**Hand-over after the visit: camera arm for studios and shop windows**

The customer is a specialist maker of automatic photo and film stations and sells through dealers. He needs a white six-axis robot arm on its own floor column that carries a reflex camera, about 200 a year. Dealers install and service it.

**Work**
- Load at the tool flange: 7 kg in all, about 2 kg of it camera and holder. Its centre lies up to 80 mm beyond the flange and 50 mm off its axis.
- Reach from shoulder axis to wrist centre: at least 750 mm. Shoulder axis 700 to 900 mm above the floor.
- Base rotation at least ±150°.
- Speed: 250°/s on the three main axes, 360°/s on the wrist axes, with full load.
- Shots must overlay: repeat within ±0.1 mm.

**Fits**
- Tool flange to ISO 9409-1-31.5-4-M5.
- Camera: 1/4-20 tripod socket, with a 5 mm pin hole 14 mm beside it. It needs 24 V and data at the forearm.
- Floor: M10 studs on a 650 mm square, three per side, one in the middle and one 185 mm to either side. Floor space 850 × 850 mm, cables apart.
- The controller, with 230 V amplifiers, stands in a separate cabinet.

**Use**
- Indoors, dusty, behind a guard; IP40.
- The public sees it, so no cables along shoulder or upper arm.
- Bystanders must see when the motors are live.
- In a power cut it holds its pose.
- If control fails, a run into the end of travel of a main axis at full speed must not wreck the arm.
- Two people lift the arm off its stand: 45 kg at most.
- Dealers must be able to change a brake or encoder, find zero again with simple gauges, and never swap two supply plugs.

**Design reasoning**

**Holding 7 kg at a metre**

I start with the stretched arm. Links of 400 and 430 mm with a 50 mm elbow offset reach 400 + √(430² + 50²) = 833 mm to the wrist centre. The flange lies 76 mm further, and the load's centre 80 mm beyond that. With its 50 mm offset the lever is 833 + √(156² + 50²) = 997 mm, and the load asks 7 × 9.81 × 0.997 = 68 N m of J2. I allow 4 kg for the upper arm, 7 for the elbow with its drives, 3 for the forearm and 1.5 for the wrist. At their levers these make 7.1 kg m, or 70 N m. J2 must hold about 138 N m.

A size 25 strain-wave reducer is rated at 82 N m and is out. Size 32 fits. At 81:1 a 2.4 N m motor gives 2.4 × 81 × 0.75 = 146 N m, which leaves almost nothing. I take 101:1 on J2, where the reducer's 178 N m is the limit, and accept 285°/s. J1 turns about the vertical, lifts nothing, and keeps 81:1.

The other axes follow in the same way:
- **J3** needs about 57 N m. A size 25 unit with a 1.27 N m motor gives 77.
- **J4 and J5** see the load at √(156² + 50²) = 164 mm, or 11.3 N m. Size 14 is rated at 11, so both get size 17, with 19 and 17 N m available.
- **J6** needs 7 × 9.81 × 0.05 = 3.4 N m and has 10.

Strain-wave gears have next to no backlash, which the overlaid shots need. Planetary gears would have to be selected for it.

The upper arm stands on one side, so the forearm can fold past it, and the elbow brings the forearm back into the plane of J1. A forked upper arm would avoid the twist, but would block the fold. The twist is about 18.5 kg × 9.81 × 0.18 m = 33 N m, or 33 000 / (2 × 5000 × 5) = 0.7 MPa in the closed hollow section, where A356-T6 yields at about 165.

**A column that mustn't sway**

The shoulder comes to 812 mm: 460 mm of stand and 352 mm of arm. The column is 177.8 × 4.76 mm tube. Under J2's peak of 280 N m its head tilts by 280 000 × 438 / (210 000 × 9.7 × 10⁶) = 0.00006 rad, or 0.06 mm at a metre. A 101.6 mm tube of the same wall would give over 0.3 mm.

The weak place is the foot, where a 6.35 mm plate sits on a 9.53 mm platform plate. Thicker plates would cure it, but the platform plate alone already weighs 39 kg. Three struts from the column's head to the platform plate take less steel. Their pins have 0.1 mm of play in the rods, so they need preload, and the sway has to be measured.

With the arm stretched and J1 at full speed, the outward pull is 14 kg m × 6.1² = 520 N at 812 mm. With the weight that makes about 560 N m, but a crash into J2's stop, worked out below, puts 860 N m into the stand. If the short strut had to take that alone, it would see 860 / 0.27 = 3.2 kN. Eye bolts set the length, and a 6 mm spring pin joins tube and rod. A 4 mm pin would press on the tube's 1.2 mm wall with 3200 / (2 × 1.2 × 4) = 333 MPa, above the 235 MPa yield of S235, and in a crash the hole could stretch. With 6 mm it is 3200 / (2 × 1.2 × 6) = 222 MPa. With J2 at full speed the outward pull can add 14 × 5² × 0.812 = 284 N m and make it 294 MPa, above yield, so the tubes must become S355. This is still the strut's weak spot, to be tested.

**Cables through the joints**

No cable may run outside along shoulder or upper arm, so J1 to J4 are hollow: a frameless motor, brake and ring encoder sit on one shaft behind the reducer. Housed servos in line with the joints would be simpler, but would push the harness outside. In J1 and J2 an acetal sleeve with a 29 mm bore turns with the output and keeps a 16 mm bundle off the fast shaft. Clamps on both sides of each hollow joint let only the stretch between them twist.

On J5 an 88 mm servo in line with the reducer would stick far out of the wrist. I lay it across the forearm, 123 mm back, with a 1:1 toothed belt. J6's motor sits inside the wrist housing, and its leads wind in a two-turn spiral under the wrist cover.

The connector plate at the back of the base has two sockets with different shells and threads, M32 and M28, so the plugs can't be swapped. A separate outlet on the forearm brings 24 V and data to the camera.

**Running into the end**

A rigid stop would send the crash into the castings. On J1 to J3 a lug on the output flange therefore pushes a shoe, which screws pinch against the casting's wall with a strap outside. On J1 and J2, two M10 screws at 18 kN slide at 2 × 18 000 × 0.15 × (0.0845 + 0.0743) = 860 N m. Over 22° that takes 330 J. I estimate 283 J for J1 and 214 J for J2 at full speed and load. J3 slides at 330 N m and takes 127 J against an estimated 87. The shifted strap shows the crash and is set back from outside.

The twelve M6 screws between J2 and the upper arm hold 12 × 10 000 × 0.15 × 0.038 = 684 N m by friction. The 6 mm dowel takes the rest of a crash: 176 / 0.038 = 4.6 kN, or 97 MPa on 8 mm of the casting. The flanges of J1 and J2 get 860 N m on their lugs and are 42CrMo4; those of J3 and J4 are 7075. The 860 N m bend the 7.5 × 10.3 mm root of a lug with about 570 MPa, so heat treatment and root radius have to be set before release.

**Making 200 a year**

Base, shoulder, upper arm, elbow and forearm are hollow, curved and full of bored seats. Milling them from solid can't reach the inside, and 200 a year is thin for die-casting tools. They are sand cast in A356-T6 round cores, with 2 mm of stock on the machined faces. The wrist housing is small and open, so it is milled. Housings, shafts and flanges of the hollow drives are turned.

The domed covers need screw bosses inside, which thermoforming can't give, so they are moulded in PC-ABS. That is a lot of tooling for this volume, and I accept it for the looks. Steel sleeves in the covers take the screw load and set the foam gaskets' squeeze. Flat covers and brackets are laser cut.

**Putting it together and opening it again**

Each hollow motor is built on the bench, lowered into its link and screwed down under its reducer. The base is wired through its rear window and floor before it goes on two locating pins and three M8 bolts. Shoulder, upper arm, elbow and forearm follow, each bolted through an opening that a cover later closes. For J4 a long driver passes through the fork. The harness is drawn on through the joints, and wrist, covers and camera come last.

The encoder disc is held by set screws, so it comes off for a brake change. Notches across the seams of J1 to J4 line up at zero and take a 5 mm key. J5 takes a 3 mm pin, and J6 a gauge on the tool flange.

**Against the brief**

- Load 7 kg: met on rated torque at every axis; J2 has 178 N m for 138.
- Reach 833 mm, shoulder height 812 mm, base rotation ±170°: met.
- Speed: geared for 350, 285 and 375°/s, then 410, 410 and 600°/s. The J1 to J4 motors reach rated power near 3000 rpm (750 W / 2.4 N m) and run well above that at these speeds. Even at 250°/s the stretched arm asks 138 × 4.36 / 0.75 = 802 W of J2's 750. The motor's short-time torque curve must cover that, or J2 needs a stronger one. To be tested with full load.
- Repeatability: to be tested.
- Tool flange (four M5 on 31.5 mm), camera fixing (1/4-20, 5 mm pin at 14 mm), camera supply (24 V and data) and stud pattern (650 mm square, 0 and ±185 mm): met. The platform plate is 750 mm square, for 850: met.
- IP40: lip seals lie behind the 1 mm seams of J1 to J4; the wrist and the camera's box have to be tested. Three of the box's eight sockets are open and need caps, which the model lacks.
- Hidden cables: met on shoulder and upper arm. The camera's own loops hang outside the forearm, and with the cage they limit J5 to −10 to 115° and J6 to ±150° with the camera on.
- Live warning: red lamps on shoulder and upper arm burn while the motors are on. Whether one shows from every side in every pose has to be tried; if not, a third is needed.
- Power cut: met on J1 to J4. J2's brake holds 5.5 × 101 = 555 N m for 138, J3's 202 for 57 and J4's 53 for 11.3; J1 carries no weight. Those in the J5 and J6 motors need 0.14 and 0.04 N m, which their makers have to confirm.
- Run into the end: missed on J1 and J2 if failed control keeps driving, and on J3 and at J2's low end even with the drives cut; the slide itself is to be tested on J1 and J2. The estimates hold only if the controller's stop circuit has cut the drives. Under its peak torque J1 would have (860 − 280) × 0.384 = 223 J for its 283, and J2, with the arm's weight pushing too, (860 − 280 − 138) × 0.384 = 170 J for its 214. J3 misses at its folded end: the forearm touches the shoulder after 2° of slide, so the stop is good only to about 130°/s. J2's low end lies 45° below the horizontal, and its shoe needs at least 214 / 860 = 0.25 rad, or 14°, to stop the arm. Stretched, the arm has its load on the floor at 55° already: (400 + 430 + 156) × sin 55° = 808 mm. A cap in the controller would fail with it, so before release all three axes need a separate speed guard that cuts the drives ahead of the stops, early enough on J3 for the folded end and on J2 for the floor. Where it must trip has to be worked out, and it may cost speed near the ends of travel.
- Arm 45 kg: estimated at about 40 kg, and about 100 kg with stand and camera. To be weighed.
- Brake or encoder change: missed on J2 and J3 for want of a prop; on the other axes possible but slow, to be tried. In J1 to J4 both are rings round the harness, which has to be drawn out first, and for J1 the base must come off the column. With the brake of J2 or J3 out the arm can drop on the dealer, so before release he needs an adjustable prop that holds upper arm and forearm wherever they stopped; it has to be worked out for J2's 138 N m. Without it nobody may open J2 or J3. The model has neither this prop nor the separate speed guard yet.
- Zero gauges, plugs: met except for J6's gauge, which has still to be drawn. The camera's box and the wrist cover have to come off before J5 takes its pin.

I expect shrinkage in the castings at the upper arm's J2 rim, in the elbow and at the forearm's root. The first ones are to be X-rayed there.

design.py (build123d, millimetres) builds the pieces and their assembly, and ends with product, the parts list, where each made piece names the folder of its shop programs. Part 1 of 5:

FILE: design.py
"""Six-axis camera arm on a braced column."""

import math
from collections import defaultdict
from dataclasses import dataclass, replace
from functools import cache
from itertools import combinations

from build123d import *


# ---------------------------------------------------------------- axes
J1_FACE = 184  # mounting face to the J1 output face
J2_HEIGHT = 352  # mounting face to J2
SIDE_FACE, ELBOW_FACE = 152, 147  # J1 to the J2 and J3 output faces, along J2
UPPER_ARM = 400  # J2 to J3
ELBOW_OFFSET = 50  # J3 to the J4 line
J4_FACE = 139  # elbow to the J4 output face
FOREARM = 430  # elbow to the wrist centre
TOOL_FACE = 76  # wrist centre to the tool flange
SEAM = 1  # gap between two links
POSE = {"J1": 62, "J2": 111.5, "J3": 38, "J4": -39, "J5": 27, "J6": 12}
TRAVEL = {"J1": (-170, 170), "J2": (-100, 135), "J3": (-119, 166), "J4": (-190, 190), "J5": (-120, 120), "J6": (-360, 360)}
# With the camera on, the controller's soft limits are J5 -10 to 115 and J6 -150 to 150: the cage clears box and outlet, the wrist loop needs 325 of its 400, and the side loop 430 of its 445.
WRIST_RATIO = 80  # of the cup units in J5 and J6

# ---------------------------------------------------------------- fits and allowances
STOCK = 2  # on machined faces of castings
WALL = 5.5  # of the castings, which are heat treated to T6
DRAFT = 1.5
LEAD_IN = 0.5
EDGE_BREAK, PLATE_CHAMFER = 0.3, 0.5  # on the milled edges of the castings, and round the top of the two floor plates
SLIP = 0.04  # play of a pilot or a bonded seat
SPIGOT_PLAY = 0.1  # H7/e8, where a link goes on its output flange beside a dowel
SEAT = 0.01  # interference of a bearing ring
COVER_WALL, COVER_SEAT, NOTCH_D, BOSS_D = 3, 3.6, 9, 14  # wall of the moulded covers; floor, notch and boss of their screws
SLEEVE_D, SLEEVE_HOLE, SLEEVE_SEAT = 6, 6.1, 5.9  # knurled steel sleeves, pressed into the covers, take the load of their screws and set the squeeze of the gaskets
GASKET, GASKET_GAP, RIM, RIM_T = 2, 1.4, 12, 9  # free and squeezed thickness of the foam; width and thickness of a cover's seat
PITCH = {3: 0.5, 4: 0.7, 5: 0.8, 6: 1, 8: 1.25, 10: 1.5}
CLEAR = {3: 3.4, 4: 4.5, 5: 5.5, 6: 6.6, 8: 9, 10: 11}
HEAD = {3: 5.5, 4: 7, 5: 8.5, 6: 10, 8: 13, 10: 16}
SINK = {3: 6.35, 4: 7.5, 5: 9.5, 6: 11, 8: 14}
KEY = {3: 2.5, 4: 3, 5: 4, 6: 5, 8: 6, 10: 8}
WASHER = {4: (4.3, 9, 0.8), 5: (5.3, 10, 1), 6: (6.4, 12, 1.6), 8: (8.4, 16, 1.6)}  # ISO 7089: bore, outside, thickness
ZERO_NOTCH = (5, 8, 3, 1.7)  # width, depth, length and corner of the notches that line up across each seam at zero, and take a 5 mm key between their flanks for mastering
CORD, CORD_GROOVE = 1, (1.3, 0.8)  # of the O-rings; width and depth of their grooves
DIAMOND = (0.43, 0.63)  # half diagonals of the rhombus that relieves a diamond pin's head, over its diameter
DRILL_POINT = 140


# ---------------------------------------------------------------- hollow drives of J1 to J4
@dataclass(frozen=True)
class Drive:
    """A hat strain-wave unit on a frameless motor. z = 0 is the reducer's rear face, +z the output side."""

    size: int
    ring_d: float  # outer ring of the crossed-roller bearing, with the flexspline
    ring_w: float
    ring_pcd: float
    ring_m: int
    ring_screw: int
    spline_d: float  # circular spline, on the inner ring
    width: float
    spline_pcd: float
    spline_screw: int
    spline_pin: tuple  # the diamond pin that clocks the output flange on its pilot
    spline_ring: int  # bore of the O-ring in its face
    cup_d: float
    flange_d: float  # output flange
    flange_t: float
    spigot_d: float
    link_pcd: float  # screws of the next link
    link_m: int
    link_count: int
    link_screw: int
    link_floor: float
    dowel: tuple
    seal_d: float
    housing_d: float  # motor
    housing_flange: float
    plate_m: int
    stator_d: float
    stack: float
    rotor_d: float
    rotor_bore: float
    bearing: tuple  # number, bore, outside
    wave: tuple  # waves and strip of the washer that preloads the bearings
    shaft_bore: float
    shaft_seal: tuple  # bore, outside
    tight: float  # interference of wave generator and brake hub on the shaft
    sleeve: tuple  # outside, bore
    brake: tuple  # outside, thickness, hole circle, screw length
    lead_r: float  # where the motor lead leaves
    lead_bush: int
    lug: tuple  # of the stop, on the output flange: span, outer radius, and bearing from the link's dowel
    watts: int
    torques: tuple  # N m: motor, rated; brake; reducer, rated and peak
    grams: tuple  # reducer, motor, brake, encoder
    ratio: int = 80  # of the set; with its flexspline held it gives one more

    @property
    def gear(self):
        return f"{self.size}" if self.ratio == Drive.ratio else f"{self.size}x{self.ratio}"

    @property
    def pilot_d(self):
        return self.ring_pcd - 2 * self.ring_m - 2

    @property
    def face(self):
        return self.width + self.flange_t

    @property
    def rear(self):
        return -(STACK_START + self.stack + END_TURNS + WINDING_GAP)

    @property
    def back(self):
        return self.rear - END_PLATE_T

    @property
    def brake_rear(self):
        return self.back - self.brake[1]

    @property
    def sleeve_end(self):
        return self.brake_rear - ENCODER_H - 6

    @property
    def plate_pcd(self):
        return (self.housing_d + self.stator_d) / 2

    @property
    def lug_tip(self):
        return self.ring_w + LUG_GAP

    @property
    def earth_r(self):
        return (self.brake[0] + self.housing_d) / 4

    @property
    def encoder_r(self):
        return self.bearing[1] / 2 + 8

    @property
    def disc_r(self):
        return min(self.brake[2] / 2 - 3.5, self.lead_r - 4.5)


LARGE = Drive(size=32, ring_d=142, ring_w=24, ring_pcd=132, ring_m=5, ring_screw=45, spline_d=110, width=42, spline_pcd=100, spline_screw=20, spline_pin=(5, 12), spline_ring=85, cup_d=81,
              flange_d=130, flange_t=16, spigot_d=52, link_pcd=76, link_m=6, link_count=12, link_screw=25, link_floor=12, dowel=(6, 16), seal_d=150,
              housing_d=110, housing_flange=7, plate_m=4, stator_d=94, stack=24, rotor_d=57, rotor_bore=48, bearing=(6808, 40, 52), wave=(4, 0.6), shaft_bore=35, shaft_seal=(38, 48), tight=0.06, sleeve=(33, 29),
              brake=(88, 18, 78, 25), lead_r=41, lead_bush=7, lug=(10, 63, 0), watts=750, torques=(2.4, 5.5, 153, 395), grams=(3100, 850, 560, 60))
MEDIUM = Drive(size=25, ring_d=110, ring_w=19, ring_pcd=102, ring_m=4, ring_screw=35, spline_d=85, width=34, spline_pcd=77, spline_screw=16, spline_pin=(4, 12), spline_ring=66, cup_d=62,
               flange_d=100, flange_t=14, spigot_d=40, link_pcd=58, link_m=5, link_count=8, link_screw=25, link_floor=12, dowel=(5, 14), seal_d=120,
               housing_d=90, housing_flange=8, plate_m=3, stator_d=76, stack=18, rotor_d=46, rotor_bore=38, bearing=(6806, 30, 42), wave=(4, 0.45), shaft_bore=25, shaft_seal=(28, 35), tight=0.05, sleeve=(23.5, 20.5),
               brake=(72, 18, 62, 25), lead_r=32, lead_bush=6, lug=(65, 48, 15), watts=400, torques=(1.27, 2.5, 82, 178), grams=(1440, 480, 380, 40))
SMALL = Drive(size=17, ring_d=80, ring_w=17, ring_pcd=74, ring_m=3, ring_screw=30, spline_d=60, width=26.5, spline_pcd=54, spline_screw=16, spline_pin=(3, 8), spline_ring=47, cup_d=43,
              flange_d=70, flange_t=12, spigot_d=28, link_pcd=38, link_m=4, link_count=6, link_screw=20, link_floor=10, dowel=(4, 12), seal_d=90,
              housing_d=64, housing_flange=6, plate_m=3, stator_d=50, stack=14, rotor_d=32, rotor_bore=25, bearing=(6804, 20, 32), wave=(3, 0.4), shaft_bore=16, shaft_seal=(18, 26), tight=0.04, sleeve=(15, 12.5),
              brake=(50, 13, 42, 20), lead_r=20.5, lead_bush=6, lug=(), watts=100, torques=(0.32, 0.65, 29, 56), grams=(630, 160, 150, 25))
SLOW = replace(LARGE, ratio=100, torques=(2.4, 5.5, 178, 433))  # J2, which holds the stretched arm
RING_HOLES, SPLINE_HOLES, SPLINE_PIN_AT = 12, 16, 90
STACK_START, END_TURNS, END_PLATE_T, BEARING_W, SEAL_W, SHELF_T, SPIGOT_H, SKIRT = 12, 6, 11, 7, 10, 12, 3, 2
WINDING_GAP, BACK_IRON, STATOR_STEP = 2, 2.5, 0.8  # the potted end turns keep 2 from web and end plate, and 1.7 from the stator's shoulder and the plate's spigot
PILOT_H, PILOT_PLAY, PILOT_LEAD_IN = 3, 0.02, 1  # the motor's spigot in the reducer: the wave generator runs within 0.01 of the middle; the chamfer of the casting's pilot
BRAKE_SPIGOT, REGISTER = 2, 1.5  # with the same play, the brake centres in the bearing's seat, the encoder's head in the brake, and the sleeve guide on the head
SHAFT_SEAL_W, SEAL_RECESS = 4, 7  # the two seals on the rotor shaft, and the front one's recess under the output flange
SEAT_CONE = (0.3, 1)  # rise and length of the lead-in of each seat on the rotor shaft
FRONT_BEARING_Z, LEAD_ANGLE, BRAKE_LEAD_ANGLE, ENCODER_LEAD_ANGLE, EARTH_ANGLE, POST_ANGLE = -2, 90, 30, 60, 70, -70
WAVE_GAP, WAVE_FREE, WAVE_W = 1.5, 2.3, 3  # fitted and free height and width of the wave washers: 110, 100 and 55 N
HUB_L, HUB_TEETH, HUB_TOOTH = 11, 12, (2, 0.7)  # splined hub of the brake: length, count, width and height of its teeth
BARB = 0.3
ENCODER_H, DISC_T, DISC_SCREWS, GUIDE_T, BOARD_T = 9, 5, (0, 120), 4.76, 1.6


# ---------------------------------------------------------------- stops
@dataclass(frozen=True)
class Stop:
    """The lug pushes a shoe along the casting's wall, which two screws pinch between shoe and strap. A shifted strap shows the crash, and is set back from outside."""

    drive: Drive
    z: float  # middle of the shoe in the drive
    height: float
    back_r: float  # inside of its back
    span: float
    ribs: tuple  # middle and span of each
    rib_r: float
    rib_h: float
    strap: str
    track_r: float
    strap_w: float
    strap_span: float
    screw: tuple  # thread, length
    screws_at: tuple
    slot: float  # length of the slot in the wall, which allows 22 degrees either way


# The lug meets the ribs 1 degree beyond the ends of travel, on J2 2.5 degrees.
# J1 and J2: with 18 kN in each screw the shoe slides at 860 N m, and takes 330 J; at full speed and load J1 brings 283 J and J2 214 J.
# J3: with 9 kN in each screw the shoe slides at 330 N m.
J1_STOP = Stop(LARGE, z=38, height=16.5, back_r=66, span=70, ribs=((0, 8),), rib_r=56.5, rib_h=9.75,
               strap="Stop strap", track_r=84.5, strap_w=25.4, strap_span=80, screw=(10, 25), screws_at=(-11, 11), slot=101)
J2_STOP = replace(J1_STOP, span=110, ribs=((-37.5, 35), (37.5, 35)))
J3_STOP = Stop(MEDIUM, z=30, height=12.5, back_r=51, span=70, ribs=((0, 8),), rib_r=44, rib_h=7.5,
               strap="Stop strap J3", track_r=65, strap_w=20, strap_span=84, screw=(8, 20), screws_at=(-13, 13), slot=81)
STOPS = {"J1": J1_STOP, "J2": J2_STOP, "J3": J3_STOP}
LUG_GAP, SHOE_FILLET = 6, 3  # from the reducer's outer ring to the lug, which passes over its screws; at the roots of the ribs
STRAP_T, STRAP_SEAT = 7.94, 6.5  # thickness of the straps, and what is left of it under the screws' heads
TRACK_RUN, TRACK_CUTTER = 23, 63  # angle by which the milled track passes each end of the strap; it runs out with the cutter's diameter
TRACK_PAD = (110, 20, 5)  # on the elbow: diameter and offset of the circle in which the pad runs out, and draft of its flanks


# ---------------------------------------------------------------- harness clamps
@dataclass(frozen=True)
class Grip:
    """A cushioned P clamp on a hexagon post; its ratchet is closed by hand until it squeezes the bundle."""

    bore: float
    reach: float  # from its screw to the middle of the bundle
    post: float

    @property
    def name(self):
        return f"Harness clamp {self.bore:g}x{self.reach:g}"

    @property
    def middle(self):
        return 0, self.reach, GRIP_T + self.bore / 2


GRIP_W, GRIP_T, POST_FLATS, POST_STUD = 12, 1.5, 7, 8
GRIPS = {"J1": Grip(16, 32, 40), "J2": Grip(16, 32, 40), "J2 hub": Grip(13.5, 21, 15), "J3 hub": Grip(13, 21, 15), "J3": Grip(13, 32, 40), "forearm": Grip(9.5, 12, 25)}  # one on each side of J1 to J4

# ---------------------------------------------------------------- base
FOOT_R, WAIST_R, NECK_R, STEP_Z, PAD_H, PAD_W = 95, 88.5, 86, 154, 3, 34
LOBES, LOBE_AT, LOBE_R, LOBE_H = (30, 150, 270), 66, 45, 70
SCALLOP_AT, SCALLOP_R, SCALLOP_LOW, SCALLOP_HIGH = -17, 104, 38, 66
BOLT_R, BOLT_SEAT = 100, 28
BASE_PINS, PIN_D, PIN_L, DIAMOND_SHANK = [(96, 37), (96, 143)], 6, 12, 5  # radius and bearing of the round and the diamond pin that locate the base
FLOOR_Z, FLOOR_HOLE, FLOOR_RECESS, FLOOR_PCD, HATCH_T = 12, 120, (150, 2), 136, 1.9  # the opening under the J1 brake and encoder, and its cover
PANEL_Y, PANEL_Z, PANEL, PANEL_T, WINDOW = 96, 59, (106, 108), 4.76, (84, 90)  # connector plate at the back
PANEL_SCREWS = [(x, y) for x in (-48, 48) for y in (-49, 49)]
CONNECTORS = {"Power": ((25, -26), 32, 39, 29.4), "Signal": ((-27, -26), 28, 35, 27)}  # place, coupling thread, flange and pitch of its screws: neither plug fits the other socket
SOCKET_FLANGE_T, SOCKET_REAR, PLUG_END, COUPLING = 3.5, -14, 62, (8, 18)  # from the plate; the coupling thread, pitch 1.5, from and to
EARTH_BAR, EARTH_BAR_AT, EARTH_BAR_SCREWS = (14, 42, 8), (-2, -22), [(0, -17), (0, 17)]
EARTH_WAYS = [(x, y) for x in (-3.5, 3.5) for y in (-9, -3, 3, 9)]
LUG_T, LUG_REACH, LUG_H = 1.5, 9, 7  # of the earth lugs
JUNCTION, JUNCTION_AT, JUNCTION_SPACER = (78, 40), (0, 23), 5
JUNCTION_HOLES = [(x, y) for x in (-35, 35) for y in (-16, 16)]
JUNCTION_INLET, JUNCTION_CELL, CELL_PEGS = (-26, -9), (0, 10.5), [(-23.2, -6), (23.2, 6)]
JUNCTION_PLUGS = {"J1": (-7, -4), "J2": (7, -4), "J3": (21, -4), "J4": (-7, -16), "J5": (7, -16), "J6": (21, -16), "shoulder lamp": (35, 6), "arm lamp": (35, -6)}
LABEL, LABEL_T, LABEL_Z, LABEL_ANGLES = (46, 32), 0.46, 68, (-22, 202)
BREATHER_ANGLE, BREATHER_Z, BREATHER_R, BREATHER_DROOP = 45, 68, 88, 20

# ---------------------------------------------------------------- shoulder
SLEEVE_R, SLEEVE_TOP, BEND_R, BEND_PIVOT, COLLAR_R, COLLAR_Y = 90, -57, 85, 100, 87, 90
SHOULDER_TILT, SHOULDER_CUT, SHOULDER_SHIFT, SHOULDER_LAMP = 40, 19, 7, -12
SHOULDER_OVAL, SHOULDER_CREASE = (81, 100), 3
SHOULDER_DOME = [(0, 81, 100), (4, 80, 98), (13, 74, 87), (24, 63, 71), (27.5, 53, 58), (30, 36, 36)]  # height, half axes
SHOULDER_SCREWS = (6, 128, 248)

# ---------------------------------------------------------------- upper arm
ARM_INNER, ARM_MIDDLE, ARM_OUTER = 154, 182, 212
ARM_ROWS = [(0, 85.5, 64), (UPPER_ARM, 56, 43)]  # x, half height, half height of the flat sides
ARM_CHAMFER, HUB_ROUND, HUB_DOME = 14, 8, [(0, 0), (4, 1.5), (7, 6), (9, 14), (10, 26)]  # the dome as height and inset
HUBS = [(0, SIDE_FACE, 86.3, LARGE), (UPPER_ARM, ELBOW_FACE, 63.8, MEDIUM)]  # x, face, radius, drive
HUB_SEATS, HUB_GRIPS, ARM_EARTH_AT = (110, 73), (45, -24), (49, 50)  # milled floors of the hubs; the harness clamps from their axes; radius and bearing of the earth screw
ARM_LAMP_X, PLUG_Y, PLUG_THREAD = 64, 192, (16, 1.5)

# ---------------------------------------------------------------- elbow
BARREL_R, ROOT_R = 63.5, 51
ELBOW_TILT, ELBOW_BLEND, ELBOW_ROOM_BLEND = 35, 18, 16
ELBOW_ROWS = [(0, 108, 0, 0, 60, 60), (0, 92, 13, 3, 64, 75), (-1, 62, 27, 12, 71, 86), (-2, 26, 43, 24, 78, 85), (-3, -13, 55, ELBOW_TILT, 83, 78)]  # centre, tilt, half axes
ELBOW_CONE = [(ROOT_R, J4_FACE - SEAM + STOCK), (51.8, 120), (56, 95), (67, 35), (70, 0)]  # radius, x
ELBOW_DOME = [(0, 80, 75), (4, 79, 74), (11, 74, 69), (18, 63, 58), (23, 43, 40), (25.5, 20, 18.5)]
ELBOW_SCREWS = (-2, 125, 240)

# ---------------------------------------------------------------- forearm and wrist
NEAR_FACE, FAR_FACE, FLATS_X, THROAT_X, FORK = -46, 54, 255, 362, 31
FOREARM_ROWS = [(J4_FACE - STOCK, -51, 51, 51, 2), (175, -50, 50, 49.5, 2.15), (213, -49.5, 52.5, 47.5, 2.8), (251, -49, 56, 46, 3.9), (289, -49, 57, 45, 4.5), (327, -49, 57, 44.5, 4.6), (365, -49, 57, 44, 4.6)]  # x, y from and to, half height, fullness
FOREARM_ROOM = [(150.5, -45, 45, 45, 2), (205, -44, 46, 42.5, 2.5), (FLATS_X, -41, 46, 40.5, 4.2), (THROAT_X - 6, -39, 46, 39, 4.6)]
FEED_RIB = (19, 26)  # length, and distance from the axis, of the two ribs behind the throat, through which the near cheek is fed as it freezes
NEAR_CHEEK_R, FAR_CHEEK_R, LAND, THROAT_D, CHEEK_CORE_D = 45, 41, 1.6, 50, 38
J5_CASE, J5_NOSE_D, J5_SHELF, J5_PCD, J5_OUT_PCD, J5_PILOT = (62, 10), 48, 42, 56, 27, 16
BELT_CENTRES, PULLEY_TEETH, PULLEY_Y, PULLEY_W, BELT_PITCH, BELT_W = 123, 24, 59, 10, 3, 6  # belt 318-3M
J5_MOTOR_X, J5_MOTOR, J5_MOTOR_PCD, J5_MOTOR_PILOT = FOREARM - BELT_CENTRES, (40, 88), 46, 30
LEAD_NOTCH = (24, 14)  # beside the J5 motor, for its leads and their plugs
HATCH_X, HATCH, HATCH_COVER, HATCH_SCREWS = 212, (62, 44), (82, 56), [(x, y) for x in (-36, 36) for y in (-23, 23)]  # over the plugs of J5 and J6, on the far side
BOSS_X, BOSS_Y = 191, -33  # two bosses under the hatch, for the harness clamp and the earth screw
MOTOR_PLATE, MOTOR_PLATE_T, MOTOR_PLATE_SLOTS = (70, 44), 3.04, [(x, y) for x in (-29, 29) for y in (-14, 14)]
BELT_COVER_H, BELT_COVER_SCREWS = 18, [(265.5, 26), (265.5, -26), (402, 31), (402, -31)]
WRIST_COVER_T, WRIST_DISC, WRIST_COVER_SCREWS, TAIL_X = 3, (38, 9), [(394, 32), (394, -32)], 336
TAIL_RIB, TAIL_RIB_H = [(387, -28), (396, -28), (381, 24), (371, 24)], 1.5  # across the wrist cover, beside the box plate
CHANNEL, CHANNEL_Z, GROMMET = (TAIL_X + 5, 16, 7), -12, (384, 10)  # cable channel in the near cheek: start, width, depth; its middle; place and length of its grommet
J5_BEARING, TRUNNION_PILOT, TRUNNION_BORE, TRUNNION_PCD = (6810, 50, 65), J5_OUT_PCD + 7, 30, 40
J5_ZERO, GAUGE_D = (0, 38), 3  # at zero a gauge pin goes through the near cheek into the wrist
J6_SOCKET, J6_GROOVE, J6_PLUG_H = (8, 24, 23), (12, 25), 12  # width, length and top of the motor's socket; width and length of the groove that it slides along
LOOP_R, LOOP_TURNS = (28, 12.5), 2  # the spiral of the J6 leads under the wrist cover
WRIST_R, WRIST_HALF, WRIST_EDGE, WRIST_FLAT, NOSE_D, NOSE_END = 43, 29, 1.5, 32, 57, 40
J6_MOTOR, J6_MOTOR_PCD, J6_PLATE_T, J6_CASE_D, J6_PCD, J6_OUT_PCD = (40, 68), 26, 4, 55, 48, 30
J6_FACE, J6_BORE, WRIST_FLOOR = 68, 42, 24.5
J6_PILOT, J6_PILOT_H, J6_MOTOR_RING = 40, 2, 34  # the motor plate's pilot in the reducer, with an O-ring round it; bore of the O-ring on the motor's face, outside its screws
J6_SHAFT_END, J6_RECESS, WRIST_PIN = 14, 14, SMALL.spline_pin  # the motor's shaft; the output's pilot bore; the diamond pin in each wrist output
TOOL_RIM, TOOL_RECESS, TOOL_RECESS_DEPTH, TOOL_PCD, TOOL_DISC = 40, 20, 4, 31.5, (53, 3)  # ISO 9409-1-31.5-4-M5

# ---------------------------------------------------------------- lamps
LAMP, LAMP_H, LENS, LENS_H, LENS_WALL, LAMP_FLOOR, LENS_SUNK = (58, 32), 11, (50, 25), 15, 1.5, 4, 4
LENS_PLAY, LENS_CATCH, LENS_RAMP = 0.3, (10, 0.9, 1.1), (2.2, 1.3)  # a side; length, reach and height of the two catches; height and reach of their ramps
GATE_RELIEF = (7, 0.7)  # width and depth of the notch in each end of the lens's ledge, for the scar of its gate
LAMP_BOARD, LAMP_SCREWS, LAMP_LEAD = (45, 19), [(-17, 0), (17, 0)], (0, -5)

# ---------------------------------------------------------------- forearm box and camera
BOX_AT, BOX_SKEW, BOX, BOX_WALL, LID_T, BRACKET_T = (312, 2.5), 8, (88, 82, 27), 2.5, 1.52, 3.04
BRACKET = [(-48, -44), (69, -44), (56, 40), (90, 40), (90, 52), (4, 67), (-48, 67)]
BRACKET_SCREWS = [(280, 24), (280, -24), (360, 27), (374, -27)]
LID_SCREWS, BOX_SCREWS = [(x, y) for x in (-34, 34) for y in (-34.5, 34.5)], [(x, y) for x in (-20, 12) for y in (-34, 34)]
WRIST_PORTS, ELBOW_PORTS, PORT_Z, PORT_D = (-25, -8, 8, 25), (-25, -4, 10, 25), 15, 10
CONVERTER, CONVERTER_AT, CONVERTER_SCREWS = (48, 22, 20), (-21, 55), [(-16, 0), (16, 0)]
OUTLET_X, OUTLET_Z = 272, 43.5
ADAPTER_D, ADAPTER_L = 48, 25
CAGE_PLATE, CAGE_R, CAGE_T, CAGE_AT = (160, 72), 6, 7.94, (4, 15)
CAMERA_AT, CAMERA_PIN, LENS_AXIS, CAMERA_BODY = (8, 34), 14, 46, (-71, 75, 90)
BAYONET_ROOM = (0.03, 0.2, 1)  # round, before and behind the lens's claws, so that it seats on the mount's face alone
CAGE_GRIP, CAGE_GRIP_AT = Grip(3.8, 10, 0), (48, 43)  # behind the cage plate: the first hold of the wrist loop
POST_D, POST_L, POSTS = 9.525, 96, [(-69, -4), (-69, 26)]
CAGE_BAR, CAGE_BAR_AT, CAGE_BAR_T = (50, 44), (-51, 11), 3.04

# ---------------------------------------------------------------- stand
DECK, DECK_T, DECK_CORNER = 750, 9.53, 150
FOOT, FOOT_T, FOOT_CORNER = (470, 420), 6.35, 28
FOOT_BOLTS = [(x, y) for x in (-208, 208) for y in (-162, 162)]
ANCHOR_ROW, ANCHOR_SPOTS, STUD_L = 325, (-185, 0, 185), 23
COLUMN_D, COLUMN_WALL, COLUMN_FLANGE_T, MOUNT_Z = 177.8, 4.76, 6.35, 460
STRUTS = [(-45, 373), (-135, 373), (90, 290)]  # bearing, radius of the foot
CLAMP_TURNS = (-20, -110, 0)  # each about its strut
CLEVIS, CLEVIS_SLOT, CLEVIS_PIN, CLEVIS_R, EYE_W = (20, 28, 24), 8, 14, 101, 7
TUBE_D, TUBE_WALL, TUBE_L, ROD_D, ROD_L, EYE_NECK, PLUG_L, LOCK_NUT_H = 15.875, 1.2, 321, 12.7, 250, 24, 18, 5.2
CLAMP, CLAMP_R, CLAMP_L, CLAMP_PIN, CLAMP_SCREW, CLAMP_KNOB = 25.4, 4, 56, 8, 20, 43
CLAMP_SEAM, CLAMP_SEAM_AT = (1.587, 1), 7  # width and depth of the seams on its front and back; the long one from the middle. They are shallow
SPRING_PIN = (6, 24)  # through clamp, tube and rod: it carries the strut's pull
KNOB_PIN, ROD_HOLE = (4, 6), 105  # the knob's dog point enters a cross hole in the rod; the spring pin's hole, about which the rod is turned end for end in the short strut


# ================================================================ features
def sin(a):
    return math.sin(math.radians(a))


def cos(a):
    return math.cos(math.radians(a))


def polar(r, a):
    return r * cos(a), r * sin(a)


def circle_of(pcd, count, first=0.0):
    return [polar(pcd / 2, first + 360 * k / count) for k in range(count)]


def top(z):
    """A face at height z that looks up."""
    return Plane.XY.offset(z)


def turned_over(plane):
    """The same face, looking the other way; x stays, y is reversed."""
    return Plane(plane.origin, plane.x_dir, -plane.z_dir)


def bottom(z):
    return turned_over(top(z))


def moved(plane, x, y):
    return Plane(plane.from_local_coords((x, y, 0)), plane.x_dir, plane.z_dir)


def mirrored(points):
    """Points of a face as they lie on its reverse."""
    return [(x, -y) for x, y in points]


def half_section(profile, at=Plane.XY):
    """The sketch of (radius, z) or (radius, z, fillet) corners that is revolved about the z axis of a plane."""
    with BuildSketch() as section:
        Polygon(*[p[:2] for p in profile], align=None)
        for r, z, radius in (p for p in profile if len(p) > 2):
            fillet(section.vertices().sort_by_distance((r, z, 0))[0], radius)
    return at.location * (Plane.XZ.location * section.sketch)


def revolved(profile, at=Plane.XY):
    with BuildPart() as body:
        revolve(half_section(profile, at), Axis(at.origin, at.z_dir))
    return body.part


def tube(bore, outside, z0, z1):
    return [(bore / 2, z0), (outside / 2, z0), (outside / 2, z1), (bore / 2, z1)]


def broken(profile, *corners, by=LEAD_IN):
    """The profile with a lead-in chamfer at these corners."""
    out = []
    for k, (r, z) in enumerate(profile):
        if k in corners:
            for other in (profile[k - 1], profile[(k + 1) % len(profile)]):
                share = by / math.dist(other, (r, z))
                out.append((r + (other[0] - r) * share, z + (other[1] - z) * share))
        else:
            out.append((r, z))
    return out


def hull(circles, at=Plane.XY, less=0.0):
    """The sketch that a band takes round circles (x, y, radius), listed anticlockwise."""
    circles = [(Vector(x, y), r - less) for x, y, r in circles]
    pairs = list(zip(circles, circles[1:] + circles[:1]))
    normals = [math.degrees(math.atan2((b - a).Y, (b - a).X) - math.acos((ra - rb) / (b - a).length)) for (a, ra), (b, rb) in pairs]
    with BuildSketch() as band:
        with BuildLine():
            for k, ((a, ra), (b, rb)) in enumerate(pairs):
                CenterArc(a, ra, normals[k - 1], (normals[k] - normals[k - 1]) % 360)
                Line(a + Vector(polar(ra, normals[k])), b + Vector(polar(rb, normals[k])))
        make_face()
    return at.location * band.sketch


def oval(at, a, b):
    with BuildSketch() as outline:
        Circle(1)
        scale(by=(a, b, 1))
    return at.location * outline.sketch


def rounded(at, w, h, r):
    with BuildSketch() as outline:
        RectangleRounded(w, h, r) if r else Rectangle(w, h)
    return at.location * outline.sketch


def sector(at, inner, outer, span):
    """A piece of a ring, centred on the x axis."""
    with BuildSketch() as outline:
        with BuildLine():
            arcs = [CenterArc((0, 0), r, -span / 2, span) for r in (inner, outer)]
            for end in (0, 1):
                Line(arcs[0] @ end, arcs[1] @ end)
        make_face()
    return at.location * outline.sketch


def lofted(sections, ruled=False):
    with BuildPart() as body:
        loft(sections, ruled=ruled)
    return body.part


def blend(crease, faces, width, count=11, sunk=0.3):
    """Fills the inside corner between two faces, and fades out towards the ends of their crease."""
    sections = []
    for share in ((k + 0.5) / count for k in range(count)):
        point, reach = crease @ share, width * sin(180 * share) ** 0.7
        normals = [face.normal_at(point) for face in faces]
        a, b = (face.closest_points(point + (other - n * other.dot(n)).normalized() * reach)[0] - n * sunk for face, n, other in zip(faces, normals, normals[::-1]))
        inside = point + (point * 2 - a - b).normalized() * 3
        sections.append(Wire([Edge.make_bezier(a, point, b), Edge.make_line(b, inside), Edge.make_line(inside, a)]))
    return Solid.make_loft(sections)


@dataclass
class Holes:
    """Holes in a face. kind: drill, ream or tap; depth: of the full diameter or the thread; sink: a counterbore's diameter and depth; rise: how far a spot face clears above the face."""

    face: Plane
    at: list
    d: float
    depth: float
    kind: str = "drill"
    through: bool = True
    sink: tuple = ()
    pitch: float = 0.0
    rise: float = 0.0

    @property
    def lead(self):
        return self.pitch or PITCH[self.d]

    @property
    def drill(self):
        return round(self.d - self.lead + 0.01, 1) if self.kind == "tap" else round(self.d - (0.2 if self.d < 13 else 0.5), 1) if self.kind == "ream" else self.d

    @property
    def worked(self):
        """How deep the last tool goes."""
        return self.depth + self.through * (2 * self.lead if self.kind == "tap" else 1)

    @property
    def drilled(self):
        return self.worked + (2 * self.lead if self.kind == "tap" else 1 if self.kind == "ream" else 0)

    @property
    def tip(self):
        return self.drilled + self.drill / 2 / math.tan(math.radians(DRILL_POINT / 2))

    def cutters(self):
        r, core = self.d / 2, self.drill / 2
        mouth = [(self.sink[0] / 2, self.rise), (self.sink[0] / 2, -self.sink[1]), (r, -self.sink[1])] if self.sink else [(r, self.rise)]
        if self.kind == "drill":
            end = [(r, -self.depth), (0, -self.depth if self.through else -self.tip)]
        else:
            end = [(r, -self.worked), (core, -self.worked), (core, -self.drilled), (0, -self.tip)]
        hole = revolved([(0, self.rise), *mouth, *end])
        return [self.face.location * Pos(x, y) * hole for x, y in self.at]


@dataclass
class Bore:
    """A stepped bore of (diameter, depth) from its face, with a lead-in; cored: the hole that is there before."""

    face: Plane
    steps: list
    cored: float = 0.0
    through: bool = False
    lead_in: float = LEAD_IN

    @property
    def fits(self):
        """The diameters that are held to H7: those behind a lead-in, and a pilot beyond a relief."""
        return [d for d, _ in self.steps[::2]] if self.lead_in else []

    def cutters(self):
        r = self.steps[0][0] / 2
        profile, z = [(0, 0), *([(r + self.lead_in, 0)] if self.lead_in else [])], -self.lead_in
        for d, depth in self.steps:
            profile += [(d / 2, z), (d / 2, -depth)]
            z = -depth
        return [revolved([*profile, (0, z)], self.face)]


@dataclass
class LeadIn:
    """The chamfer at the mouth of a hole."""

    face: Plane
    d: float
    size: float = LEAD_IN

    def cutters(self):
        return [revolved([(0, 0), (self.d / 2 + self.size, 0), (self.d / 2, -self.size), (0, -self.size)], self.face)]


@dataclass
class Facing:
    """A flat, w by h, cleared of the stock that rises above it."""

    face: Plane
    w: float
    h: float
    rise: float = STOCK + 0.5

    def cutters(self):
        return [Solid.extrude(rounded(self.face, self.w, self.h, 0).face(), self.face.z_dir * self.rise)]


@dataclass
class Pocket:
    """A pocket or window, w by h with corner radius r."""

    face: Plane
    w: float
    h: float
    r: float
    depth: float

    def cutters(self):
        return [Solid.extrude(rounded(self.face, self.w, self.h, self.r).face(), -self.face.z_dir * self.depth)]


@dataclass
class Lug:
    """What is left standing of a turned ring, on the x axis of its face."""

    face: Plane
    inner: float
    outer: float
    span: float
    depth: float

    def rest(self, inner, outer, less=0.0):
        return sector(Plane(self.face.origin, -self.face.x_dir, self.face.z_dir), inner, outer, 360 - self.span - less)

    def cutters(self):
        return [Solid.extrude(self.rest(self.inner - 1, self.outer + 1).face(), -self.face.z_dir * self.depth)]


@dataclass
class Seam:
    """A straight groove, one cutter wide, along the x axis of its face."""

    face: Plane
    length: float
    width: float
    depth: float

    def cutters(self):
        return Pocket(self.face, self.length, self.width, 0, self.depth).cutters()


@dataclass
class Groove:
    """The groove in a face for an O-ring of this bore."""

    face: Plane
    bore: float

    def cutters(self):
        wide, deep = CORD_GROOVE
        return [revolved(tube(self.bore, self.bore + 2 * wide, -deep, 0), self.face)]


@dataclass
class Track:
    """A round track on the outside of a wall, about the x axis of its face and so deep under it."""

    face: Plane
    r: float
    span: float
    depth: float

    def cutters(self):
        with BuildSketch() as sweep:
            with BuildLine() as path:
                CenterArc((0, 0), self.r + TRACK_CUTTER / 2, -self.span / 2, self.span)
            SlotArc(path.wire(), TRACK_CUTTER)
        return [Solid.extrude((self.face.location * sweep.sketch).face(), -self.face.z_dir * self.depth)]


@dataclass
class BackFace:
    """A seat for screw heads, cut from behind through a bore, at this depth under the face."""

    face: Plane
    d: float
    depth: float
    bore: float
    width: float = 4

    def cutters(self):
        return [revolved(tube(0, self.d, -self.depth - self.width, -self.depth), self.face)]


def cut(*features):
    """Takes the features out of the part that is being built."""
    for feature in features:
        add(feature.cutters(), mode=Mode.SUBTRACT)


def turned(profile, *features):
    """A piece that is one revolved section, with its holes."""
    with BuildPart() as piece:
        revolve(half_section(profile), Axis.Z)
        cut(*features)
    return piece.part


def plate(outline, thickness, *features):
    """A piece that is one extruded outline, with its holes."""
    with BuildPart() as piece:
        extrude(outline, thickness, dir=(0, 0, 1))
        cut(*features)
    return piece.part


def clearance(face, at, m, depth, sink=0.0):
    return Holes(face, at, CLEAR[m], depth, sink=(SINK[m], sink) if sink else ())


def tapped(face, at, m, depth, through=False):
    return Holes(face, at, m, depth, "tap", through)


def radial(face, r, angle):
    """A face that looks outward at this radius and bearing; its x runs round the axis."""
    return Plane(face.location * Plane((*polar(r, angle), 0), (*polar(1, angle + 90), 0), (*polar(1, angle), 0)).location)


def zero_notch(face, r, towards, depth=ZERO_NOTCH[1]):
    """In the rim of a seam's face, at radius r in that direction from the axis."""
    width, _, length, corner = ZERO_NOTCH
    return Pocket(moved(Plane(face.origin, towards, face.z_dir), r + (width - depth) / 2, 0), depth + width, width, corner, length)


# ================================================================ frames of the links, and of the drives in them
COLUMN_TOP = Pos(0, 0, MOUNT_Z)
SHOULDER = Pos(0, 0, MOUNT_Z + J2_HEIGHT) * Rot(0, 0, POSE["J1"] - 90)
ARM = SHOULDER * Rot(0, POSE["J2"] - 90, 0)
ELBOW = ARM * Pos(UPPER_ARM, 0, 0) * Rot(0, POSE["J3"], 0)
FORE = ELBOW * Pos(0, 0, ELBOW_OFFSET) * Rot(POSE["J4"], 0, 0)
WRIST = FORE * Pos(FOREARM, 0, 0) * Rot(0, POSE["J5"], 0)
FLANGE = WRIST * Rot(POSE["J6"], 0, 0)


def across(y, x=0.0, turn=0.0):
    """A face at y that looks along +y."""
    return Plane((x, y, 0), (cos(turn), 0, -sin(turn)), (0, 1, 0))


def along(x, z=0.0):
    """A face at x that looks along +x."""
    return Plane((x, 0, z), (0, 0, 1), (1, 0, 0))


RING_STEP = 360 / RING_HOLES
J1_SEAT = Plane((0, 0, J1_FACE - LARGE.face), (*polar(1, 30), 0), (0, 0, 1))
J2_SEAT = across(SIDE_FACE - LARGE.face, turn=120)
J3_SEAT = across(ELBOW_FACE - MEDIUM.face, turn=RING_STEP / 2 - sum(TRAVEL["J3"]) / 2)
J4_SEAT = along(J4_FACE - SMALL.face, ELBOW_OFFSET)
J1_FLOOR, J2_FLOOR, J3_FLOOR, J4_FLOOR = top(J1_FACE - J2_HEIGHT), across(SIDE_FACE, turn=90 - sum(TRAVEL["J2"]) / 2), across(ELBOW_FACE, UPPER_ARM), along(J4_FACE)
J1_SHOE, J2_SHOE = Plane(J1_SEAT.offset(J1_STOP.z).origin, (0, 1, 0), (0, 0, 1)), across(J2_SEAT.origin.Y + J2_STOP.z, turn=180)  # opposite the middle of the travel
J3_SHOE = Plane(J3_SEAT.offset(J3_STOP.z).origin, -J3_SEAT.x_dir, J3_SEAT.z_dir)
J1_ZERO, J2_ZERO, J3_ZERO, J4_ZERO, J6_ZERO = Vector(-1, 0, 0), Vector(-cos(20), 0, sin(20)), Vector(0, 0, -1), Vector(0, 1, 0), Vector(0, 1, 0)  # where the notches lie on the moving links


# ================================================================ hollow drives
def ring_points(s):
    return circle_of(s.ring_pcd, RING_HOLES, RING_STEP / 2)


def spline_points(s):
    return circle_of(s.spline_pcd, SPLINE_HOLES, 180 / SPLINE_HOLES)


def spline_pin_point(s):
    return [polar(s.spline_pcd / 2, SPLINE_PIN_AT)]


def link_points(s):
    return circle_of(s.link_pcd, s.link_count, 180 / s.link_count)


def dowel_point(s):
    return [(s.link_pcd / 2, 0)]


def plate_points(s):
    return circle_of(s.plate_pcd, 4, 45)


def brake_points(s):
    return circle_of(s.brake[2], 3, 60)


def encoder_points(s):
    return circle_of(2 * s.encoder_r + 6, 3)


def raceway(s, play):
    """The vee in which the crossed rollers run, from the rear up."""
    r, z = s.spline_d / 2 + 2 - play, s.ring_w / 2 + 1
    return [(r, z - 2), (r + 2, z), (r, z + 2), (r, s.ring_w)]


def make_flexspline(s):
    """The hat flexspline on the outer ring of the output bearing; its diaphragm lies behind the recess that centres the motor, and a rebate there takes an O-ring."""
    cup, skin, floor, pilot, (wide, deep) = s.cup_d / 2, 0.8, PILOT_H + 0.5, s.pilot_d / 2, CORD_GROOVE
    return turned([(cup, floor), (pilot, floor), (pilot, deep), (pilot + wide, deep), (pilot + wide, 0), (s.ring_d / 2, 0), (s.ring_d / 2, s.ring_w), *raceway(s, 0)[::-1], (s.spline_d / 2 + 2, floor + skin),
                   (cup + skin, floor + skin), (cup + skin, s.width - 2), (cup, s.width - 2)], clearance(top(s.ring_w), ring_points(s), s.ring_m, s.ring_w))


def spline_holes(s):
    return tapped(top(s.width), spline_points(s), s.ring_m, 2.6 * s.ring_m + 1)


def make_circular_spline(s):
    """The circular spline on the inner ring of the output bearing, with an O-ring and a pin hole in its face."""
    cup, teeth, (wide, deep), (pin, length) = s.cup_d / 2, s.width - 13, CORD_GROOVE, s.spline_pin
    inner = (s.spline_ring + CORD - wide) / 2
    groove = [(inner + wide, s.width), (inner + wide, s.width - deep), (inner, s.width - deep), (inner, s.width)]
    return turned([(cup + 2, PILOT_H + 2.5), (s.spline_d / 2 + 1.95, PILOT_H + 2.5), *raceway(s, 0.05), (s.spline_d / 2, s.ring_w), (s.spline_d / 2, s.width), *groove, (cup + 0.85, s.width), (cup + 0.85, teeth), (cup + 2, teeth)],
                  spline_holes(s), Holes(top(s.width), spline_pin_point(s), pin + 0.02, length / 2 + 0.5, "ream", False))


def make_wave_generator(s):
    hub, cup, z0, z1 = (s.bearing[1] - 1.5) / 2, s.cup_d / 2 - 0.05, s.width - 13, s.width - 3
    return turned([(hub, z0), (hub + 4, z0), (hub + 4, z0 + 2), (cup - 5, z0 + 2), (cup - 5, z0 + 1), (cup, z0 + 1), (cup, z1), (cup - 5, z1), (cup - 5, z1 - 2), (hub + 4, z1 - 2), (hub + 4, z1), (hub, z1)])


def input_seal(s):
    """Bore, outside and rear face of the seal that keeps the reducer's grease from bearings, motor and brake."""
    return s.bearing[1], s.bearing[1] + 10, FRONT_BEARING_Z + BEARING_W + WAVE_GAP + 1.5


def motor_housing_profile(s):
    """Its spigot centres it in the reducer. The front bearing slides in its seat, against the wave washer; the input seal sits in the nose."""
    seat, nose, stator, lip = s.bearing[2] / 2, s.bearing[2] / 2 + 4, (s.stator_d + SLIP) / 2, FRONT_BEARING_Z + BEARING_W + WAVE_GAP
    web, rim, spigot = END_TURNS + WINDING_GAP - STACK_START, s.ring_d / 2 - (0 if s is SMALL else 0.03), (s.pilot_d - PILOT_PLAY) / 2
    _, seal, ledge = input_seal(s)
    return broken([(stator, s.rear), (s.housing_d / 2, s.rear), (s.housing_d / 2, -s.housing_flange), (rim, -s.housing_flange), (rim, 0), (spigot, 0), (spigot, PILOT_H), (nose, PILOT_H),
                   (nose, ledge + SHAFT_SEAL_W + LEAD_IN), (seal / 2, ledge + SHAFT_SEAL_W + LEAD_IN), (seal / 2, ledge), (seat - 2, ledge), (seat - 2, lip), (seat, lip), (seat, web),
                   (stator - STATOR_STEP, web), (stator - STATOR_STEP, -STACK_START), (stator, -STACK_START)], 0, 1, 3, 6, 9, 14)


def motor_housing_holes(s):
    return [clearance(top(0), ring_points(s), s.ring_m, s.housing_flange), tapped(bottom(s.rear), plate_points(s), s.plate_m, 10.5)]


def make_motor_housing(s):
    return turned(motor_housing_profile(s), *motor_housing_holes(s))


def end_plate_profile(s):
    """It carries the fixed bearing, which takes the wave generator's thrust both ways: the outer ring is shut in between this lip and the brake's spigot, the inner one between the shaft's shoulder and the brake's hub."""
    seat, spigot, lip = s.bearing[2] / 2, s.stator_d / 2, s.back + BRAKE_SPIGOT + BEARING_W
    return broken([(seat, s.back), (s.housing_d / 2, s.back), (s.housing_d / 2, s.rear), (spigot, s.rear), (spigot, s.rear + 2), (spigot - 1.2, s.rear + 2), (spigot - 1.2, s.rear),
                   (seat - 2, s.rear), (seat - 2, lip), (seat, lip)], 0, 1, 4)


def end_plate_holes(s):
    """Those of J1 to J3 also take an earth screw and the post of a harness clamp."""
    back = bottom(s.back)
    studs = [] if s is SMALL else [tapped(back, [polar(s.earth_r, -a) for a in (EARTH_ANGLE, POST_ANGLE)], 4, END_PLATE_T, True)]
    return [clearance(back, plate_points(s), s.plate_m, END_PLATE_T), tapped(back, brake_points(s), 3, END_PLATE_T, True),
            Holes(back, [polar(s.lead_r, -LEAD_ANGLE)], s.lead_bush, END_PLATE_T), *studs]


def make_end_plate(s):
    return turned(end_plate_profile(s), *end_plate_holes(s))


def make_wave_washer(s):
    """At its free height."""
    (waves, strip), r = s.wave, s.bearing[2] / 2 - 0.2
    rise = (WAVE_FREE - strip) / 2
    rims = [Edge.make_spline([(*polar(rim, a), rise * cos(waves * a) - strip / 2) for a in range(0, 360, 15)], periodic=True) for rim in (r - WAVE_W, r)]
    return Solid.extrude(Face.make_surface_from_curves(*rims), (0, 0, strip))

def make_lead_bush(d):
    return turned(tube(d - 1.7, d + 0.2, 0, END_PLATE_T))


def shaft_steps(s):
    """Diameter and front end of each step, from the rear: encoder disc, its shoulder, brake hub, bearing, abutment, rotor, collar, abutment, bearing, track of the input seal, wave generator, track of the front seal."""
    d, rear_bearing, cone = s.bearing[1], s.back + BRAKE_SPIGOT, SEAT_CONE[1]
    return [(d - 2 - PILOT_PLAY, s.brake_rear - 1), (d - 1, rear_bearing - HUB_L - cone), (d - 0.5 + s.tight, rear_bearing), (d + SEAT, rear_bearing + BEARING_W), (d + 3, -STACK_START - s.stack - cone),
            (s.rotor_bore - SLIP, -STACK_START), (s.rotor_bore + 3, 4 - STACK_START), (d + 3, FRONT_BEARING_Z), (d + SEAT, FRONT_BEARING_Z + BEARING_W + cone), (d - 0.1, s.width - 13),
            (d - 1.5 + s.tight, s.width - 3 + cone), (s.shaft_seal[0] - SEAT, s.width + SHAFT_SEAL_W + 0.5)]


def is_seat(d):
    """Seats carry an allowance; collars have round sizes."""
    return d != round(d)


def shaft_outlines(s, unground=0.0):
    """The corners of each step. A seat has a cone on the side from which its part comes."""
    steps, z, (rise, length), outlines = shaft_steps(s), s.brake_rear - 1 - DISC_T, SEAT_CONE, []
    sizes = [s.shaft_bore, *[d for d, _ in steps], s.shaft_bore]
    for before, (d, end), after in zip(sizes, steps, sizes[2:]):
        r = (d + unground) / 2
        if not is_seat(d):
            outlines.append([(d / 2, z), (d / 2, end)])
        elif before < d:
            outlines.append([(r - rise if d - before > 2 * rise else (before + unground * is_seat(before)) / 2, z), (r, z + length), (r, end)])
        else:
            outlines.append([(r, z), (r, end - length), (r - min(rise, (d - after) / 2), end)])
        z = end
    return outlines


def rotor_shaft_profile(s, unground=0.0):
    outside = list(dict.fromkeys((round(r, 3), z) for outline in shaft_outlines(s, unground) for r, z in outline))
    return [(s.shaft_bore / 2, outside[0][1]), *outside, (s.shaft_bore / 2, outside[-1][1])]


def make_rotor_shaft(s):
    return turned(rotor_shaft_profile(s))


def make_stator(s):
    bore, r, z0, z1 = s.rotor_d / 2 + 0.5, s.stator_d / 2, -STACK_START - s.stack, -STACK_START
    turns = r - BACK_IRON
    return turned([(bore, z0), (bore + 1, z0), (bore + 1, z0 - END_TURNS, 1.5), (turns, z0 - END_TURNS, 1.5), (turns, z0), (r, z0),
                   (r, z1), (turns, z1), (turns, z1 + END_TURNS, 1.5), (bore + 1, z1 + END_TURNS, 1.5), (bore + 1, z1), (bore, z1)])


def make_rotor(s):
    return turned(tube(s.rotor_bore, s.rotor_d, -STACK_START - s.stack, -STACK_START))


def ball_track(bearing, play):
    """Where the two rings of a ball bearing are drawn to meet; the balls are left out."""
    r, z = (bearing[1] + 0.32 * (bearing[2] - bearing[1])) / 2 + play, BEARING_W / 2
    return [(r, z - 0.7), (r - 0.7, z), (r, z + 0.7)]


def make_inner_ring(bearing):
    bore, track = bearing[1] / 2, ball_track(bearing, 0)
    return turned([(bore, 0), (track[0][0], 0), *track, (track[0][0], BEARING_W), (bore, BEARING_W)])


def make_outer_ring(bearing):
    r, track, seal = bearing[2] / 2, ball_track(bearing, 0.04), 0.3
    return turned([(r - 2, 0), (r, 0), (r, BEARING_W), (r - 2, BEARING_W), (r - 2, BEARING_W - seal), (track[0][0], BEARING_W - seal), *track[::-1], (track[0][0], seal), (r - 2, seal)])


def brake_encoder_holes(s):
    return tapped(bottom(s.brake_rear), encoder_points(s), 3, 9)


def make_brake(s):
    """Coil, armature and counter plate, with a centring spigot, a recess for the encoder, and a notch for the motor lead."""
    front, hub, spigot = s.back, s.bearing[1] / 2 + 3, (s.bearing[2] - PILOT_PLAY) / 2
    reach = s.disc_r + 0.5
    with BuildPart() as brake:
        revolve(half_section(broken([(hub, s.brake_rear), (s.brake[0] / 2, s.brake_rear), (s.brake[0] / 2, front), (spigot, front), (spigot, front + BRAKE_SPIGOT), (hub, front + BRAKE_SPIGOT),
                                     (hub, front - 1.5), (reach, front - 1.5), (reach, front - 3.7), (hub, front - 3.7)], 4, by=0.3)), Axis.Z)
        cut(clearance(top(front), brake_points(s), 3, s.brake[1]), brake_encoder_holes(s), Bore(bottom(s.brake_rear), [(2 * s.encoder_r + PILOT_PLAY, REGISTER + 0.1)], lead_in=0.3))
        with BuildSketch(top(front)):
            with PolarLocations(s.lead_r + 5, 1, LEAD_ANGLE):
                SlotCenterToCenter(10, 5.6)
        extrude(amount=-s.brake[1], mode=Mode.SUBTRACT)
    return brake.part


def brake_spline(s, play):
    r, (width, high) = s.bearing[1] / 2 + 2, HUB_TOOTH
    with BuildSketch() as spline:
        Circle(r + play)
        with PolarLocations(r, HUB_TEETH):
            Rectangle(2 * (high + play), width + 2 * play)
    return spline.sketch


def make_brake_hub(s):
    """Pressed on the shaft, up to the fixed bearing's inner ring."""
    front = s.back + BRAKE_SPIGOT
    with BuildPart() as hub:
        extrude(top(front - 1).location * brake_spline(s, 0), 1 - HUB_L)
        revolve(half_section(tube(0, s.bearing[1] + 3, front - 1, front)), Axis.Z)
        cut(Holes(top(front), [(0, 0)], s.bearing[1] - 0.5, HUB_L))
    return hub.part


def make_brake_disc(s):
    """It floats on the hub's spline, so that it takes no thrust."""
    with BuildPart() as disc:
        with BuildSketch(top(s.back - 1.6)):
            Circle(s.disc_r)
            add(brake_spline(s, 0.02), mode=Mode.SUBTRACT)
        extrude(amount=-2)
    return disc.part


def disc_screw_holes(s):
    outside = s.encoder_r - 2.5
    return [tapped(radial(top(s.brake_rear - 1 - DISC_T / 2), outside, a), [(0, 0)], 3, outside - s.bearing[1] / 2 + 1.2) for a in DISC_SCREWS]


def make_encoder_disc(s):
    """It slides on up to the shaft's shoulder and is held by two set screws, so that it comes off for work on the brake."""
    return turned(tube(s.bearing[1] - 2, 2 * s.encoder_r - 5, s.brake_rear - 1 - DISC_T, s.brake_rear - 1), *disc_screw_holes(s))


def guide_spigot(s):
    return s.shaft_bore + 6


def make_encoder(s):
    """The scanning head of an inductive ring encoder, on three feet, with a spigot at each end and its keyed socket."""
    r, back = s.encoder_r, s.brake_rear - ENCODER_H
    with BuildPart() as head:
        with BuildSketch(top(back)):
            Circle(r)
            with PolarLocations(r + 1.5, 3):
                SlotCenterToCenter(3, 7)
        extrude(amount=ENCODER_H)
        with BuildSketch(top(back)):
            with PolarLocations(r + 2, 1, ENCODER_LEAD_ANGLE):
                Rectangle(8, 9)
        extrude(amount=5)
        add([revolved(tube(0, 2 * r, s.brake_rear, s.brake_rear + REGISTER)), revolved(tube(0, guide_spigot(s) - PILOT_PLAY, back - REGISTER, back))])
        cut(Bore(top(s.brake_rear + REGISTER), [(2 * r - 4, REGISTER + DISC_T + 2), (s.shaft_bore + 1, ENCODER_H + 2 * REGISTER)], lead_in=0), clearance(top(s.brake_rear), encoder_points(s), 3, ENCODER_H))
    return head.part


def guide_cuts(s):
    floor = GUIDE_T - REGISTER - 0.1
    return [Bore(top(GUIDE_T), [(guide_spigot(s), GUIDE_T - floor)], lead_in=0.3), Bore(top(floor), [(s.sleeve[0], floor)], through=True), clearance(top(GUIDE_T), encoder_points(s), 3, GUIDE_T)]


def guide_outline(s):
    return hull([circle for x, y in encoder_points(s) for circle in ((x, y, 4), (0, 0, s.encoder_r - 2))])


def make_sleeve_guide(s):
    """The cable sleeve's free end turns in it with 0.1 a side, well short of the gap to the fast shaft."""
    return plate(guide_outline(s), GUIDE_T, *guide_cuts(s))


def stop_lug(s):
    span, outer, bearing = s.lug
    return Lug(Plane((0, 0, s.lug_tip), (*polar(1, bearing), 0), (0, 0, -1)), (s.spline_d + SLIP) / 2 + LEAD_IN, outer, span, s.width - SKIRT - s.lug_tip)


def output_flange_profile(s):
    bore, collar, pilot, spigot, skirt = s.sleeve[0] / 2, s.sleeve[0] / 2 + 3, (s.spline_d + SLIP) / 2, (s.spigot_d - SPIGOT_PLAY) / 2, s.width - SKIRT
    free, seal = s.shaft_seal[0] / 2 + 1.5, s.shaft_seal[1] / 2
    ring = [(pilot + LEAD_IN, s.lug_tip), (s.lug[1], s.lug_tip), (s.lug[1], skirt)] if s.lug else []
    underside = dict.fromkeys([*ring, (s.flange_d / 2, skirt)])
    recess = [(bore, s.width + SEAL_RECESS), (free, s.width + SEAL_RECESS), (free, s.width + SHAFT_SEAL_W), (seal, s.width + SHAFT_SEAL_W), (seal, s.width)]
    return broken([(s.flange_d / 2, s.face), (spigot, s.face), (spigot, s.face + SPIGOT_H), (collar, s.face + SPIGOT_H), (collar, s.face), (bore, s.face), *recess,
                   (pilot, s.width), (pilot, skirt + LEAD_IN), (pilot + LEAD_IN, skirt), *underside], 0, 2, 5, 10)


def output_flange_cuts(s):
    holes = [clearance(top(s.face), spline_points(s), s.ring_m, s.flange_t, s.ring_m + 1), tapped(top(s.face), link_points(s), s.link_m, s.flange_t, True),
             Holes(top(s.face), dowel_point(s), s.dowel[0] - 0.02, s.dowel[1] / 2, "ream", False),
             Holes(bottom(s.width), mirrored(spline_pin_point(s)), s.spline_pin[0] - 0.02, s.spline_pin[1] / 2, "ream", False)]
    return holes + ([stop_lug(s)] if s.lug else [])


def make_output_flange(s):
    return turned(output_flange_profile(s), *output_flange_cuts(s))


def cable_sleeve_profile(s):
    """It keeps the harness off the fast shaft. It is pressed home once, until its barb snaps behind the output flange."""
    r, bore, head = s.sleeve[0] / 2, s.sleeve[1] / 2, s.face + SPIGOT_H
    behind = s.width + SEAL_RECESS
    return broken([(bore, s.sleeve_end), (r - 0.1, s.sleeve_end), (r - 0.1, behind - 2.5), (r + BARB, behind - 0.8), (r + BARB, s.face), (r + 2.7, s.face), (r + 2.7, head), (bore, head)], 0, 1, 7, by=0.4)


def cable_sleeve_neck(s):
    """The seat between barb and head: diameter, from and to."""
    return s.sleeve[0] + 0.04, s.width + SEAL_RECESS - 0.2, s.face


def make_cable_sleeve(s):
    d, start, end = cable_sleeve_neck(s)
    with BuildPart() as sleeve:
        revolve(half_section(cable_sleeve_profile(s)), Axis.Z)
        revolve(half_section(tube(d, d + 2, start, end)), Axis.Z, mode=Mode.SUBTRACT)
    return sleeve.part


def make_seal(s):
    lip, r, z1 = s.flange_d / 2, s.seal_d / 2 + 0.15, s.face - SEAM
    z0 = z1 - SEAL_W
    return turned([(r - 2, z0), (r, z0), (r, z1), (lip + 1.5, z1), (lip - 0.2, z0 + 3), (lip + 1.5, z0 + 1.5), (lip + 3.5, z0 + 3), (lip + 3.5, z1 - 2), (r - 2, z1 - 2)])


def make_shaft_seal(bore, outside):
    """Its open side, at z = 0, faces the grease."""
    lip, r, back = bore / 2, outside / 2 + 0.1, SHAFT_SEAL_W
    return turned([(r - 1, 0), (r, 0), (r, back), (lip + 0.8, back), (lip - 0.25, 1.2), (lip + 0.8, 0.5), (lip + 1.6, 1.2), (lip + 1.6, back - 1), (r - 1, back - 1)])


def relief_d(s):
    """The casting's bore between seal and pilot."""
    return s.seal_d - 1.5


def shoe_outline(stop, at):
    """Back and ribs."""
    with BuildSketch() as outline:
        add(sector(Plane.XY, stop.back_r, relief_d(stop.drive) / 2, stop.span))
        add([Rot(0, 0, middle) * sector(Plane.XY, stop.rib_r, stop.back_r + 1, width) for middle, width in stop.ribs])
        fillet(outline.vertices().filter_by(lambda v: abs(math.hypot(v.X, v.Y) - stop.back_r) < 0.01 and abs(v.Y) < stop.back_r * sin(stop.span / 2) - 1), SHOE_FILLET)
    return at.location * outline.sketch


def shoe_holes(stop):
    outside = relief_d(stop.drive) / 2 + 0.25
    return [tapped(radial(Plane.XY, outside, a), [(0, 0)], stop.screw[0], outside - stop.back_r, True) for a in stop.screws_at]


def make_stop_shoe(stop):
    """Its back passes outside the output flange; z = 0 is the height of its screws."""
    with BuildPart() as shoe:
        extrude(sector(top(-stop.height / 2), stop.back_r, relief_d(stop.drive) / 2, stop.span), stop.height, dir=(0, 0, 1))
        extrude(shoe_outline(stop, top(-stop.height / 2)), stop.rib_h, dir=(0, 0, 1))
        cut(*shoe_holes(stop))
    return shoe.part
